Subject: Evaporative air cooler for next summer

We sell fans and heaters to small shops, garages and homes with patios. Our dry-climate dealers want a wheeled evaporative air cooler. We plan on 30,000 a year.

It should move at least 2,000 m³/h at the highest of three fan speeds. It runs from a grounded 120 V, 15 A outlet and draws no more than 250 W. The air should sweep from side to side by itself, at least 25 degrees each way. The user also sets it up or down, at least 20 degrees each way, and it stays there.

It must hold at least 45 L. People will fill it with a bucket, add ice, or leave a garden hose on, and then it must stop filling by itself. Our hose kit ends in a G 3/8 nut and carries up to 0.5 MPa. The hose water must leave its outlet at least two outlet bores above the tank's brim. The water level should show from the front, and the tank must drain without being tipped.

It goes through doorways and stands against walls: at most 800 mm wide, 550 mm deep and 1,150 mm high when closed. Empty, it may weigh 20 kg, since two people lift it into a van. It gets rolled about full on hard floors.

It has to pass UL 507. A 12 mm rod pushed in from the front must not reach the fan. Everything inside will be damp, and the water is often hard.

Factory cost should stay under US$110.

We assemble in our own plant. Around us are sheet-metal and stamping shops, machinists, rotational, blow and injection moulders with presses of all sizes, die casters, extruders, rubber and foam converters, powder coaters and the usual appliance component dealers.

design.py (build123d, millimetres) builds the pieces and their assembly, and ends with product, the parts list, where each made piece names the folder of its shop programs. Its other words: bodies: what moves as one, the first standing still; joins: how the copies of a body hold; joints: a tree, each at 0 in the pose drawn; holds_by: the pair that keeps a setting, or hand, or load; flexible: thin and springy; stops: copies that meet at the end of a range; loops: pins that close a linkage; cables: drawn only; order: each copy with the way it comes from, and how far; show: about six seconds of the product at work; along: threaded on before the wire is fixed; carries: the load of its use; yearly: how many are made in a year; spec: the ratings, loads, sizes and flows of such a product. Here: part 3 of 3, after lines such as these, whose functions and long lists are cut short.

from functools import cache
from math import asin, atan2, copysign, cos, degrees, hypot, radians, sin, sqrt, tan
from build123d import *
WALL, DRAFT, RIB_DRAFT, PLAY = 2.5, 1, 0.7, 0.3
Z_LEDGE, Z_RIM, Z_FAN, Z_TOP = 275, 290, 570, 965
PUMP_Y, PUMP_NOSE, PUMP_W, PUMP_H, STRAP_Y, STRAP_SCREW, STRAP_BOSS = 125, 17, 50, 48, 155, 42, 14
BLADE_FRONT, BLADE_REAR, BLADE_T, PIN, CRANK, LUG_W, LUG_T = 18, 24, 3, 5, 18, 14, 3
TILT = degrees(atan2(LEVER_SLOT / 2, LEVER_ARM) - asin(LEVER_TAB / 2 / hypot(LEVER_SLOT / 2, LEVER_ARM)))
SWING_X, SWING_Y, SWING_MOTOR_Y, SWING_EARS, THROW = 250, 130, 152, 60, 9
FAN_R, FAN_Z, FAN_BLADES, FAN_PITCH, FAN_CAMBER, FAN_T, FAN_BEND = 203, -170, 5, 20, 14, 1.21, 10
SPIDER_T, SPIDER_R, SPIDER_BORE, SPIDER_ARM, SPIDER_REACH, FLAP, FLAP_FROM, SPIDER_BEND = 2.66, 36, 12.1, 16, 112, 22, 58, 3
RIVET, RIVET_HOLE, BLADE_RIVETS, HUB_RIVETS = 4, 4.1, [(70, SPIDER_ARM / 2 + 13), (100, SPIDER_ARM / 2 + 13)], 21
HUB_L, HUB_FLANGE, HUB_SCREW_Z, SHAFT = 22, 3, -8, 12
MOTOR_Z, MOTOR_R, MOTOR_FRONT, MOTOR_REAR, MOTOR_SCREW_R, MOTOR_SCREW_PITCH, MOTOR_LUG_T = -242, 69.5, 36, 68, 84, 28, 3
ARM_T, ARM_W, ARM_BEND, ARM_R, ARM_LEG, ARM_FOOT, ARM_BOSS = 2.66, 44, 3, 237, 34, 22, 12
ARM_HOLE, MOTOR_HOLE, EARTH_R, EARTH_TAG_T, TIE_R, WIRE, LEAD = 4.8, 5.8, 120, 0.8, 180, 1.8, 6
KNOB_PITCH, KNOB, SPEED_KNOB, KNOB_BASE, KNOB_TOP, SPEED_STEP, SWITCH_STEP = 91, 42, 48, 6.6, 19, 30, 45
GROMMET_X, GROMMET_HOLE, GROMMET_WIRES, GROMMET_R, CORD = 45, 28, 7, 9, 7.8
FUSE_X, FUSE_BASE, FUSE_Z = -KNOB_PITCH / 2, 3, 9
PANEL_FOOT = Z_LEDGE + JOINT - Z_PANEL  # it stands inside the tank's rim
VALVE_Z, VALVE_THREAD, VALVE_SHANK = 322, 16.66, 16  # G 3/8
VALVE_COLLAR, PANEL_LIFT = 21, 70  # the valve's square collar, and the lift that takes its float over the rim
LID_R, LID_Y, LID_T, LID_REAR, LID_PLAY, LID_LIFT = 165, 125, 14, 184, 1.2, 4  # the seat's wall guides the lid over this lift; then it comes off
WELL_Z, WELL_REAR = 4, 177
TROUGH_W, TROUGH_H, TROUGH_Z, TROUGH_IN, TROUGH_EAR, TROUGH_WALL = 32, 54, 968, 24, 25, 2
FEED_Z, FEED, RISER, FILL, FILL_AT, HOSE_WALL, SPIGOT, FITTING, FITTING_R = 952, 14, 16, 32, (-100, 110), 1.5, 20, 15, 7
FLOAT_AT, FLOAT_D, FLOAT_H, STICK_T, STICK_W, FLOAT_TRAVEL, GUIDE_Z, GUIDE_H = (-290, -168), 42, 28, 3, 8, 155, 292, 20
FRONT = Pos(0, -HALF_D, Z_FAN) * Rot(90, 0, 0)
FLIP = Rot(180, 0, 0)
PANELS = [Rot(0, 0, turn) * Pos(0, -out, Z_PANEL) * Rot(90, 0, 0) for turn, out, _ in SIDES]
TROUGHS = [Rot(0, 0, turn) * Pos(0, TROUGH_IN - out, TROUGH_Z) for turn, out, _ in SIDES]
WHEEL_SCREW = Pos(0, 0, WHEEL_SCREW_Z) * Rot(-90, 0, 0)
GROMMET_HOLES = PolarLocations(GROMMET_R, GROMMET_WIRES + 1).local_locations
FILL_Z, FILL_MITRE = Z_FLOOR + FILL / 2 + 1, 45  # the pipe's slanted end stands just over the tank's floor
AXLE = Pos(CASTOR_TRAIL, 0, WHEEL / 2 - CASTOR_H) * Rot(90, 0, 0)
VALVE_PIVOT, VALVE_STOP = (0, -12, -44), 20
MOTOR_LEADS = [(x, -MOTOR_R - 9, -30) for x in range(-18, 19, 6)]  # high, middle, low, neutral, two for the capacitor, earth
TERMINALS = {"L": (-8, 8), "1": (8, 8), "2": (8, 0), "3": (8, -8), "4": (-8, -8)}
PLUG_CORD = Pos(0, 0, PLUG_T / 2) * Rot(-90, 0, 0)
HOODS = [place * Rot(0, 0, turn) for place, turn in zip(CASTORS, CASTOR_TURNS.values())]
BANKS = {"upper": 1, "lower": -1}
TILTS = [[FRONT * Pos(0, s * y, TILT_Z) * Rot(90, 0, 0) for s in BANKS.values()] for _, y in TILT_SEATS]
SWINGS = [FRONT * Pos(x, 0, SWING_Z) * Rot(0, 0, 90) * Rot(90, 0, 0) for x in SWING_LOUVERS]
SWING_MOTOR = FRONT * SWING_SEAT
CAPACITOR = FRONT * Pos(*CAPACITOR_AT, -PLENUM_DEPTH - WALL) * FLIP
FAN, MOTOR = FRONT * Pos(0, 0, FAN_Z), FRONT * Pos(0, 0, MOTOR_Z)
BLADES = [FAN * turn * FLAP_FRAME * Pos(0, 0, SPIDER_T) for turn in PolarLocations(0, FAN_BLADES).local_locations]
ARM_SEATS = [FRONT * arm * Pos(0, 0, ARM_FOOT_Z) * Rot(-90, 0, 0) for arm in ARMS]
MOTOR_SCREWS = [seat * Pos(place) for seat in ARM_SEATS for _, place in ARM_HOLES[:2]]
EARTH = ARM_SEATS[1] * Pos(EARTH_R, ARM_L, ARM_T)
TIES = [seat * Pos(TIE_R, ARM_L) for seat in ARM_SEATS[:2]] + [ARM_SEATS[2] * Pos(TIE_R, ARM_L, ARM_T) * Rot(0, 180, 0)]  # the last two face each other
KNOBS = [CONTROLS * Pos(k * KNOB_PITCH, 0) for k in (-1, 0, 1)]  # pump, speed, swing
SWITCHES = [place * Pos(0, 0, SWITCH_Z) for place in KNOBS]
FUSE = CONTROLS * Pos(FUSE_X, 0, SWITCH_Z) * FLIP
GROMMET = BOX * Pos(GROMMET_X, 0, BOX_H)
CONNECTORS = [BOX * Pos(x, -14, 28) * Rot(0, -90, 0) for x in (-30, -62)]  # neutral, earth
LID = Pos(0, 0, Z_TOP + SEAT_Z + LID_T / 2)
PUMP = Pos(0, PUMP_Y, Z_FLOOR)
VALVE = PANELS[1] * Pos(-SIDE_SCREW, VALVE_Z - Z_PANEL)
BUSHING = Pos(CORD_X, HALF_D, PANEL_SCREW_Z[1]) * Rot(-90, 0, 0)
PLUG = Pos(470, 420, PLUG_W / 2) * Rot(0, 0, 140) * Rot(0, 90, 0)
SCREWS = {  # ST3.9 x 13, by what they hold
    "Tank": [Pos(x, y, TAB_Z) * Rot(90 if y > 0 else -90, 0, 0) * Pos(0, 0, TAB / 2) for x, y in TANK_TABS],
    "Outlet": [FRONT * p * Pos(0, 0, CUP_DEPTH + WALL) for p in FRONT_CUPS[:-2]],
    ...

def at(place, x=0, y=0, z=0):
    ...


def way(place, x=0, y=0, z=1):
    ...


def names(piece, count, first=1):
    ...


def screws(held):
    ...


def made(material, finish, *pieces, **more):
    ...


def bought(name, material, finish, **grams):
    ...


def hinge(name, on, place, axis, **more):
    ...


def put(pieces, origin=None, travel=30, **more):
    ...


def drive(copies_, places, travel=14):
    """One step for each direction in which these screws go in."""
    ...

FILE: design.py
def screw_in(held, first=0, last=None):
    return drive(screws(held)[first:last], SCREWS[held][first:last])

def hook_in(group, place):
    """A panel's foot is lowered into the tank's rim, and its top is swung in."""
    rim = Z_RIM - Z_LEDGE
    return put(group, turn={"at": at(place, 0, PANEL_FOOT), "axis": way(place, 1, 0, 0), "angle": 4},
               path=[(0, 0, rim), way(place, z=20), (0, 0, PANEL_LIFT - rim), way(place, z=130)])


def sheathed(d, *marks):
    """A cable through places, each with the way that it runs there; no bend is tighter than 3 d."""
    return {"d": d, "finish": "black rubber", "through": [["frame", tuple(p), tuple(Vector(w).normalized())] for p, w in marks]}


def wire(finish, *points):
    points = [Vector(p) for p in points]
    ways = [(b - a).normalized() for a, b in zip(points[:1] + points[:-1], points[1:] + points[-1:])]
    return {"d": WIRE, "finish": finish, "through": [["frame", tuple(p), tuple(w)] for p, w in zip(points, ways)]}


def terminal(switch, name):
    """From a switch's terminal back into the box."""
    return [at(SWITCHES[switch], *TERMINALS[name], z) for z in (-19, -28)]


def connector(k):
    return [at(CONNECTORS[k], z=z) for z in (7, -10)]


def fuse(side):
    return [at(FUSE, 0, side * 12.5, z) for z in (FUSE_Z - 1, FUSE_Z + 12)]

def grommet(k):
    """Through a wire's own bore in the grommet, from inside the box outward."""
    return [at(GROMMET * GROMMET_HOLES[k], z=z) for z in (-14, -5, 2, 20)]


def tie(arm, k):
    """Under the tie of a motor arm, which keeps the wires behind the fan."""
    return [at(TIES[arm], x, 2 * k - 8 + y, ARM_T + LEAD / 2 + z) for x, y, z in ((35, 45, 5), (5, 0, 0), (-5, 0, 0), (-35, 45, 5))]


def lead_tie(arm):
    """The pump's lead lies on the arm's face only under the tie, and arches clear of its cut edges."""
    return [(at(TIES[arm], x, LEAD, ARM_T + LEAD / 2 + lift), way(TIES[arm], -1, 0, -2 * lift / x)) for x, lift in ((50, 14), (5, 0), (-5, 0), (-50, 14))]


def from_box(k):
    return [*grommet(k), (2 * k - 160, -10, 850), *tie(1, k)]


def to_motor(k, side=-1):
    x, y, z = MOTOR_LEADS[k]
    return [at(MOTOR, side * (MOTOR_R + 30) + x / 3, -30, z - 25), at(MOTOR, x, y - 35, z - 10), at(MOTOR, x, y + 1, z)]


def to_swing(x):
    return [(120 + x, -95, 870), at(SWING_MOTOR, x, 50, -40), at(SWING_MOTOR, x, 28, -12)]


UP, DOWN, FORE, AFT, RIGHT, LEFT = (0, 0, 1), (0, 0, -1), (0, -1, 0), (0, 1, 0), (1, 0, 0), (-1, 0, 0)
GREY, WHITE, BLACK = "#565c66 plastic", "#f0f0ec plastic", "black plastic"
CASTOR = "round-shouldered twin castor, 50 mm wheels, push-in stem 11 x 22 with spring ring, 50 kg"

BRAKED_CASTOR = CASTOR + ", with brake"
LOUVERS = ["Lever louver", "Second louver", "Third louver", "Fourth louver", "Fifth louver"]
SWING_COPIES = [copy for size in ("Long", "Second", "Third", "Short") for copy in names(f"{size} swing louver", 2)]
CASTOR_COPIES = [[f"{kind} {part}-{k}" for part in ("stem", "hood", "wheels")] for kind in ("Braked castor", "Castor") for k in (1, 2)]
KNOB_COPIES = {"pump knob": ("Knob-1", "Switch spindle-1", "Switch-1"), "speed knob": ("Speed knob-1", "Speed switch spindle-1", "Speed switch-1"), "swing knob": ("Knob-2", "Switch spindle-2", "Switch-2")}
PANEL_COPIES = [("Right panel-1", "Side pad-1", names("Side pad holder", 2)), ("Left panel-1", "Side pad-2", names("Side pad holder", 2, 3)), ("Rear panel-1", "Rear pad-1", names("Rear pad holder", 2))]
EARTH_WIRE = [at(EARTH, 0, y, z) for y, z in ((40, 8), (13, 2.1))]
CORD_END = at(GROMMET, z=-10)
LEAD_END = grommet(GROMMET_WIRES)[0]

product = {
    "name": "Evaporative air cooler",
    "yearly": 30000,
    "pieces": {
        **made("PP", GREY, "Tank", "Front panel", "Right pillar", "Left pillar", "Top cover", "Fill lid", "Right panel", "Left panel", "Rear panel"),  # a UV-stabilised grade
        **made("PP", BLACK, "Long swing louver", "Second swing louver", "Third swing louver", "Short swing louver", "Swing mount", "Louver retainer", "Lever retainer", "Side pad holder", "Rear pad holder", "Float holder",
               "Side trough", "Rear trough", "Side trough lid", "Rear trough lid", "Four-way fitting"),
        **made("PP", "red plastic", "Float stick"),
        **made("ABS", WHITE, "Outlet panel", *LOUVERS),
        **made("ABS V0", WHITE, "Control plate"),
        **made("ABS", GREY, "Knob", "Speed knob", "Tilt lever"),
        **made("ABS V0", BLACK, "Switch box"),
        **made("acetal (POM)", WHITE, "Louver link", "Swing driver", "Swing wheel"),
        **made("acrylic", "clear", "Level window"),
        **made("TPE", "#cfd6d8 plastic", "Side feed tube", "Rear feed tube", "Fill pipe"),
        **made("foam", "white", "Float"),  # closed-cell polyethylene
        **made("rubber EPDM", "black rubber", "Drain plug", "Friction washer", "Grommet"),
        **made("foam", "white", "Box seal"),  # closed-cell silicone sponge
        **made("stainless steel 304", "stainless steel", "Pump strap"),
        **made("galvanised steel DX51D", "zinc steel", "Motor arm", "Fan spider"),
        **made("aluminium 5052-H32", "aluminium", "Fan blade"),
        **made("aluminium A380", "aluminium", "Fan hub"),
        **bought(BRAKED_CASTOR, "steel", "zinc steel", Braked_castor_stem=28), **bought(CASTOR, "steel", "zinc steel", Castor_stem=28),
        **bought(BRAKED_CASTOR, "pa6", BLACK, Braked_castor_hood=31, Braked_castor_wheels=35),
        **bought(CASTOR, "pa6", BLACK, Castor_hood=28, Castor_wheels=35),
        **bought("submersible pump 120 V 18 W, 900 L/h, head 1.8 m, double insulated (class II), IPX8, sheathed lead, with thermal protector", "pp", BLACK, Pump=380),
        "Riser hose": {"bought": "clear PVC hose 16 x 13", "material": "pvc", "finish": "clear", "grams": 72, "flexible": True},
        **bought("mains fan motor 120 V 198 W, 3 speeds, 1400 rpm, d 139, shaft 12 mm, four lugs, with thermal protector", "steel", "zinc steel", Fan_motor=4100, Fan_motor_shaft=140),
        **bought("louver swing motor 120 V 4 W, synchronous, 6 rpm, 0.4 Nm, 49 mm can, double insulated (class II)", "steel", "zinc steel", Swing_motor=87, Swing_motor_shaft=6),
        **bought("fan run capacitor 12 uF 250 V, 50 x 37 x 25, leads", "abs", BLACK, Capacitor=60),
        **bought("rotary fan switch 250 V 3 A, off-on, with detent", "pa6", BLACK, Switch=14, Switch_spindle=1),
        **bought("rotary fan switch 250 V 6 A, 4 positions, with detent, bridging contacts from common 4: off, 4-L-1, 4-L-2, 4-L-3", "pa6", BLACK, Speed_switch=16, Speed_switch_spindle=1),
        **bought("closed-end wire connector 5.5 mm2", "pa6", WHITE, Wire_connector=1),
        **bought("serrated earth ring tag for an M4 stud, two wires", "brass", "brass", Earth_tag=1),
        **bought("chassis fuse holder with spring clips, 5 x 20, 250 V 6.3 A", "pa6", BLACK, Fuse_holder=3),
        **bought("glass fuse 5 x 20, T 3.15 A 250 V", "glass", "clear", Fuse=1),
        **bought("nylon cable tie, 3.6 wide, 140 long", "pa6", BLACK, Cable_tie=0.3),
        **bought("snap-in cord grip for an 8 mm cord, 2.5 mm panel", "pa6", BLACK, Cord_bushing=2),
        **bought("angled mains plug NEMA 5-15P, 2.5 m cord SJT 18/3, 10 A", "pvc", "black", Plug=26),
        **bought("angled mains plug NEMA 5-15P, 2.5 m cord SJT 18/3, 10 A", "brass", "brass", Plug_pins=7),
        **bought("honeycomb cooling pad, cellulose, 590 x 288 x 40, notched", "cellulose paper", "#b5783c paint", Side_pad=260),
        **bought("honeycomb cooling pad, cellulose, 590 x 538 x 40, notched", "cellulose paper", "#b5783c paint", Rear_pad=480),
        **bought("float valve G3/8, 0.5 MPa, square collar", "pp", BLACK, Float_valve_arm=22),
        "Float valve": {"bought": "float valve G3/8, 0.5 MPa, square collar", "material": "pp", "finish": BLACK, "grams": 14,
                        "threads": [{"male": True, "d": VALVE_THREAD, "pitch": 1.337, "from": [0, 0, -WALL], "to": [0, 0, VALVE_SHANK]}]},
        "Valve nut": {"bought": "back nut G3/8", "material": "pp", "finish": BLACK, "grams": 1,
                      "threads": [{"male": False, "d": VALVE_THREAD, "pitch": 1.337, "from": [0, 0, 0], "to": [0, 0, 5]}]},
        "Screw": {"bought": "TAPPING 3.9x13"}, "Short screw": {"bought": "TAPPING 3.9x9.5"}, "Switch screw": {"bought": "TAPPING 2.9x9.5"},
        "Strap screw": {"bought": "TAPPING 3.9x13", "material": "stainless steel 304", "finish": "stainless steel"}, "Wheel screw": {"bought": "TAPPING 2.9x9.5"},
        "Motor screw": {"bought": "ISO7045 M5x14"}, "Motor nut": {"bought": "ISO7040 M5"}, "Earth screw": {"bought": "ISO7045 M4x10"}, "Earth nut": {"bought": "ISO10511 M4"},
        "Fan screw": {"bought": "ISO4026 M6x10"},  # with a thread-locking patch
        "Blade rivet": {"bought": f"RIVET 4x{SPIDER_T + FAN_T:g}"}, "Hub rivet": {"bought": f"RIVET 4x{SPIDER_T + HUB_FLANGE:g}"},
    },
    "bodies": {
        "frame": ["Tank-1"],
        "fan": ["Fan motor shaft-1", "Fan hub-1", "Fan spider-1", "Fan screw-1", *names("Fan blade", FAN_BLADES), *names("Blade rivet", 2 * FAN_BLADES), *names("Hub rivet", 3)],
        "swing wheel": ["Swing motor shaft-1", "Swing wheel-1", "Wheel screw-1"],
        "swing driver": ["Swing driver-1"],
        **{f"swing {k}": [copy] for k, copy in enumerate(SWING_COPIES, 1)},
        **{f"{bank} tilt": [f"Lever louver-{n}", f"Tilt lever-{n}", f"Friction washer-{n}"] for n, bank in enumerate(BANKS, 1)},
        **{f"{bank} louver {k + 1}": [f"{LOUVERS[k]}-{n}"] for n, bank in enumerate(BANKS, 1) for k in range(1, 5)},
        **{f"{bank} link": [f"Louver link-{n}"] for n, bank in enumerate(BANKS, 1)},
        **{name: [knob_, spindle] for name, (knob_, spindle, _) in KNOB_COPIES.items()},
        "lid": ["Fill lid-1"],
        "level": ["Float-1", "Float stick-1"],
        "valve": ["Float valve arm-1"],
        **{f"castor {k}": [hood] for k, (_, hood, _) in enumerate(CASTOR_COPIES, 1)},
        **{f"wheels {k}": [wheels] for k, (_, _, wheels) in enumerate(CASTOR_COPIES, 1)},
    },
    "joins": [
        ["Drain plug-1", "Tank-1", "press"], *[[stem, "Tank-1", "press"] for stem, _, _ in CASTOR_COPIES],
        *[[knob_, spindle, "press"] for knob_, spindle, _ in KNOB_COPIES.values()],
        ["Riser hose-1", "Pump-1", "press"], ["Riser hose-1", "Four-way fitting-1", "press"], ["Fill pipe-1", "Top cover-1", "press"],
        *[[f"{side} feed tube-{k}", end, "press"] for side, k in (("Side", 1), ("Side", 2), ("Rear", 1)) for end in ("Four-way fitting-1", f"{side} trough-{k}")],
        ["Float-1", "Float stick-1", "press"], ["Grommet-1", "Switch box-1", "press"], ["Cord bushing-1", "Right pillar-1", "snap"],
        ["Fuse-1", "Fuse holder-1", "snap"], *[[f"Cable tie-{k}", f"Motor arm-{k}", "tie"] for k in range(1, len(TIES) + 1)],
    ],
    "joints": [
        hinge("fan", "frame", FAN, FORE),
        hinge("swing wheel", "frame", SWING_MOTOR, UP),
        *[hinge(f"swing {k}", "frame", place, UP) for k, place in enumerate(SWINGS, 1)],
        hinge("swing driver", "swing 1", SWINGS[0] * Pos(SWING_Y, -CRANK), UP),
        *[hinge(f"{bank} tilt", "frame", TILTS[0][n], RIGHT, range=[-TILT, TILT], holds_by=[f"Friction washer-{n + 1}", "Outlet panel-1"]) for n, bank in enumerate(BANKS)],
        *[hinge(f"{bank} louver {k + 1}", "frame", TILTS[k][n], RIGHT) for n, bank in enumerate(BANKS) for k in range(1, 5)],
        *[hinge(f"{bank} link", f"{bank} tilt", TILTS[0][n] * Pos(0, -CRANK), RIGHT) for n, bank in enumerate(BANKS)],
        *[hinge(name, "frame", place, AFT, range=[0, turn], holds_by=list(parts[1:]))
          for (name, parts), place, turn in zip(KNOB_COPIES.items(), KNOBS, (SWITCH_STEP, 3 * SPEED_STEP, SWITCH_STEP))],
        {"name": "lid", "type": "slide", "on": "frame", "moves": "lid", "at": at(LID), "axis": UP, "range": [0, LID_LIFT], "holds_by": "load"},  # its weight keeps it in its seat
        {"name": "level", "type": "slide", "on": "frame", "moves": "level", "at": (*FLOAT_AT, GUIDE_Z), "axis": UP, "range": [0, FLOAT_TRAVEL], "holds_by": "load"},
        hinge("valve", "frame", VALVE * Pos(VALVE_PIVOT), way(VALVE, 1, 0, 0), range=[0, VALVE_STOP], holds_by="load"),  # shut at its upper end, with the water below the tank's ledge
        *[hinge(f"castor {k}", "frame", place, UP) for k, place in enumerate(HOODS, 1)],
        *[hinge(f"wheels {k}", f"castor {k}", place * AXLE, way(place * AXLE)) for k, place in enumerate(HOODS, 1)],
    ],
    "stops": [
        *[{"joint": f"{bank} tilt", "at": s * TILT, "between": [f"Tilt lever-{n}", "Outlet panel-1"]} for n, bank in enumerate(BANKS, 1) for s in (-1, 1)],
        {"joint": "lid", "at": 0, "between": ["Fill lid-1", "Top cover-1"]},
        {"joint": "level", "at": 0, "between": ["Float stick-1", "Float holder-1"]}, {"joint": "level", "at": FLOAT_TRAVEL, "between": ["Float-1", "Float holder-1"]},
    ],
    "loops": [
        *[{"between": [f"{bank} link", f"{bank} louver {k + 1}"], "at": at(TILTS[k][n], 0, -CRANK), "axis": RIGHT} for n, bank in enumerate(BANKS) for k in range(1, 5)],
        *[{"between": ["swing driver", f"swing {k + 1}"], "at": at(SWINGS[k], SWING_Y, -CRANK), "axis": UP} for k in range(1, len(SWINGS))],
        {"between": ["swing driver", "swing wheel"], "type": "slot", "at": at(SWING_MOTOR, 0, -THROW, SWING_MOTOR_Y - SWING_Y), "axis": UP, "along": AFT},
    ],
    "cables": [
        sheathed(CORD, (at(PLUG * PLUG_CORD, z=30), way(PLUG * PLUG_CORD)), ((395, 335, 100), (-1, -1, 6)), ((365, 305, 380), UP), ((355, 310, 720), (-1, -1, 12)),
                 ((328, 285, 885), (-1, -1, 6)), (at(BUSHING, z=10), FORE), (at(BUSHING, z=-12), FORE), ((275, 152, 920), (-3, -3, -1)), ((150, -10, 890), (-1, -1, 0)),
                 ((-55, -110, 886), LEFT), (at(GROMMET, z=6), FORE), (CORD_END, FORE)),
        # Live goes through the fuse to terminal 4, the speed switch's common; neutral and earth go to their connectors
        wire("brown", CORD_END, *fuse(1)[::-1]), wire("brown", *fuse(-1), *terminal(1, "4")[::-1]),
        wire("blue", CORD_END, *connector(0)[::-1]), wire("green", CORD_END, *connector(1)[::-1]),
        # Fan motor: three speed taps, neutral, earth by way of the stud, and the capacitor
        *[wire(colour, *terminal(1, t), *from_box(k), *to_motor(k)) for k, (colour, t) in enumerate((("white", "1"), ("yellow", "2"), ("blue", "3")))],
        wire("black", *connector(0), *from_box(3), *to_motor(3)),
        wire("green", *connector(1), *from_box(4), *EARTH_WIRE), wire("green", *to_motor(6)[::-1], *EARTH_WIRE),
        *[wire(colour, at(CAPACITOR, x, 0, 24), at(CAPACITOR, x, -20, 80), *tie(0, k), *to_motor(k, 1)) for colour, x, k in (("red", -12, 4), ("brown", 12, 5))],
        # At each speed the switch also bridges 4 to L, which feeds pump and swing motor, so they run only with the fan
        *[wire("brown", *terminal(1, "L"), *terminal(k, "L")[::-1]) for k in (0, 2)],
        sheathed(LEAD, (LEAD_END, AFT), (grommet(GROMMET_WIRES)[-1], AFT), ((-185, -25, 840), (-2, 3, -3)), ((-212, 20, 765), (0, 1, -5)), *lead_tie(1), *lead_tie(2),
                 ((-215, 45, 370), (0, 1, -3)), ((-50, 75, 230), (2, 1, -3)), (at(PUMP, -15, 14, PUMP_H + 30), DOWN), (at(PUMP, -15, 14, PUMP_H - 1), DOWN)),
        wire("brown", *terminal(0, "1"), LEAD_END), wire("blue", *connector(0), LEAD_END),  # the pump lead's sheath ends inside the box
        wire("pink", *terminal(2, "1"), *grommet(5), *to_swing(-3)), wire("pink", *connector(0), *grommet(6), *to_swing(3)),
    ],
    "order": [
        put("Tank-1"), put("Drain plug-1", DOWN),
        *[put(castor, DOWN, 45) for castor in CASTOR_COPIES],
        put("Pump-1", UP, 270), put("Pump strap-1", UP, 270), put(names("Strap screw", 2), UP, 14),
        *[{"group": f"{bank} bank", "steps": [
            put(f"Louver link-{n}"),
            *[put(f"{louver_}-{n}", path=[(7 * (-1) ** (k + 1), 0, 0), (0, -30, 0)]) for k, louver_ in enumerate(LOUVERS)],
            put(f"Friction washer-{n}", RIGHT, 40), put(f"Tilt lever-{n}", RIGHT, 40)]} for n, bank in enumerate(BANKS, 1)],
        {"group": "outlet", "steps": [
            put("Outlet panel-1"), put("@upper bank", AFT, 60), put("@lower bank", AFT, 60),
            put(names("Louver retainer", 2), AFT), put("Lever retainer-1", AFT), *screw_in("Retainer")]},
        {"group": "swing", "steps": [put("Swing driver-1"), *[put(copy, path=[(0, 0, z), (0, -30, 0)]) for copy, z in zip(SWING_COPIES, (7, 7, 7, 7, 7, 7, -7, -7))]]},
        {"group": "swing drive", "steps": [put(["Swing motor-1", "Swing motor shaft-1"]), put("Swing wheel-1", DOWN, 12), put("Wheel screw-1", way(SWING_MOTOR * WHEEL_SCREW), 12)]},
        {"group": "fan", "steps": [  # riveted on a 12 mm mandrel, then tracked and balanced to 20 g mm (grade G6.3) by clipping blade tips
            put("Fan spider-1"), put("Fan hub-1", AFT), *drive(names("Hub rivet", 3), [FAN] * 3),
            *[put(blade, FORE) for blade in names("Fan blade", FAN_BLADES)], *drive(names("Blade rivet", 2 * FAN_BLADES), [b for b in BLADES for _ in BLADE_RIVETS])]},
        {"group": "motor", "steps": [
            put(["Fan motor-1", "Fan motor shaft-1"]), *drive(names("Motor arm", 4), ARM_SEATS),
            *drive(names("Motor screw", 8), [p * FLIP for p in MOTOR_SCREWS]), *drive(names("Motor nut", 8), MOTOR_SCREWS),
            put("Earth screw-1", way(EARTH, z=-1), 10), put("Earth tag-1", way(EARTH), 10), put("Earth nut-1", way(EARTH), 10),
            put("@fan", FORE, 40), put("Fan screw-1", RIGHT, 30)]},
        {"group": "gauge", "steps": [put("Float holder-1"), put("Float stick-1", UP, 200), put("Float-1", DOWN)]},
        {"group": "box", "steps": [put("Switch box-1"), put("Grommet-1", AFT, 10), put("Box seal-1", FORE, 10)]},
        {"group": "front", "steps": [
            put("Front panel-1"), put("@swing", FORE, 110), put(names("Swing mount", 2), FORE, 80), *screw_in("Mount"),
            put("@swing drive", UP, 40), put(names("Short screw", 2), UP, 25), put("Capacitor-1", AFT), *screw_in("Capacitor"),
            put("@outlet", FORE, 60), *screw_in("Outlet"), put("Control plate-1", FORE), *screw_in("Plate"),
            *[put(list(parts[1:]), AFT) for parts in KNOB_COPIES.values()], put("Fuse holder-1", AFT), put(names("Switch screw", 7), AFT, 12), put("Fuse-1", AFT, 10),
            put("Level window-1", AFT), *screw_in("Window"), put("@gauge", AFT, 60), *screw_in("Guide"), put("@motor", AFT, 80), *screw_in("Arm")]},
        put("@front", UP, 230), put(["Right pillar-1", "Left pillar-1"], UP, 50), *screw_in("Tank"),
        put("Cord bushing-1", AFT, 15), put(["Plug-1", "Plug pins-1"], UP),
        put(names("Wire connector", 2), AFT),  # the cord and the leads are drawn through the grommet and connected here; each connector is crimped on its wires
        put("@box", AFT, 50), *screw_in("Box"), put(names("Cable tie", len(TIES)), in_place="tied"), put("Riser hose-1", UP),
        {"group": "troughs", "steps": [
            put("Four-way fitting-1"), put("Side feed tube-1", RIGHT), put("Side feed tube-2", LEFT), put("Rear feed tube-1", AFT),
            put("Side trough-1", RIGHT), put("Side trough-2", LEFT), put("Rear trough-1", AFT), put([*names("Side trough lid", 2), "Rear trough lid-1"], UP)]},
        {"group": "top", "steps": [
            put("Top cover-1"), put("@troughs", DOWN, 40), *screw_in("Trough"), put("Fill pipe-1", DOWN)]},
        put("@top", UP, 930), *screw_in("Top", 0, 2), put(screws("Top")[2:], path=[(0, 0, -80), (0, -100, 0)]),
        *[{"group": f"pad {k + 1}", "steps": [
            put(panel_), put(pad, way(PANELS[k], z=-1), 50), put(holders, way(PANELS[k], z=-1), 40), *screw_in("Holder", 4 * k, 4 * k + 4),
            *([put(["Float valve-1", "Float valve arm-1"], RIGHT), put("Valve nut-1", LEFT, 18)] if k == 1 else [])]}
          for k, (panel_, pad, holders) in enumerate(PANEL_COPIES)],
        *[step for k in (0, 2, 1) for step in (hook_in(f"@pad {k + 1}", PANELS[k]), *screw_in("Panel", 4 * k, 4 * k + 4))],
        put([parts[0] for parts in KNOB_COPIES.values()], FORE, 20), put("Fill lid-1", UP, 50),
    ],
    "show": [

        {"move": {"level": 145, "valve": VALVE_STOP}, "seconds": 0.8},

        {"move": {"speed knob": SPEED_STEP, "pump knob": SWITCH_STEP, "swing knob": SWITCH_STEP}, "seconds": 0.6},
        {"move": {"fan": 1800, "swing wheel": 360, "upper tilt": -25, "lower tilt": -25}, "seconds": 2.2, "steady": True},
        {"move": {"fan": 3600, "swing wheel": 720, "upper tilt": 25, "lower tilt": 25}, "seconds": 2.2, "steady": True},
    ],
    "carries": [{"on": ["Tank-1"], "newtons": 590}],

    "spec": {
        "volts": 120, "watts": 220, "grams": 17900,
        "mates": [["Float valve-1", "G3/8"]],  # a garden hose goes on it with a barbed adapter
        "work": [{"drive": "swing wheel", "by": "motor", "out": "swing 1", "travel": 60, "newtons": 100, "rated": 400}],
        "flows": [
            {"of": "water", "bar": 0.18, "in": at(PUMP, z=PUMP_H + 10), "out": at(TROUGHS[2], 0, 0, 1 - TROUGH_H), "bore": 3},
            {"of": "water", "bar": 0.09, "in": (*FILL_AT, Z_TOP + WELL_Z - 1), "out": (*FILL_AT, FILL_Z + FILL / 2), "bore": 20},
            {"of": "air", "in": at(PANELS[2], 60, 0, 5), "out": at(FRONT, 44, 20, 4)},
        ],
    },
}
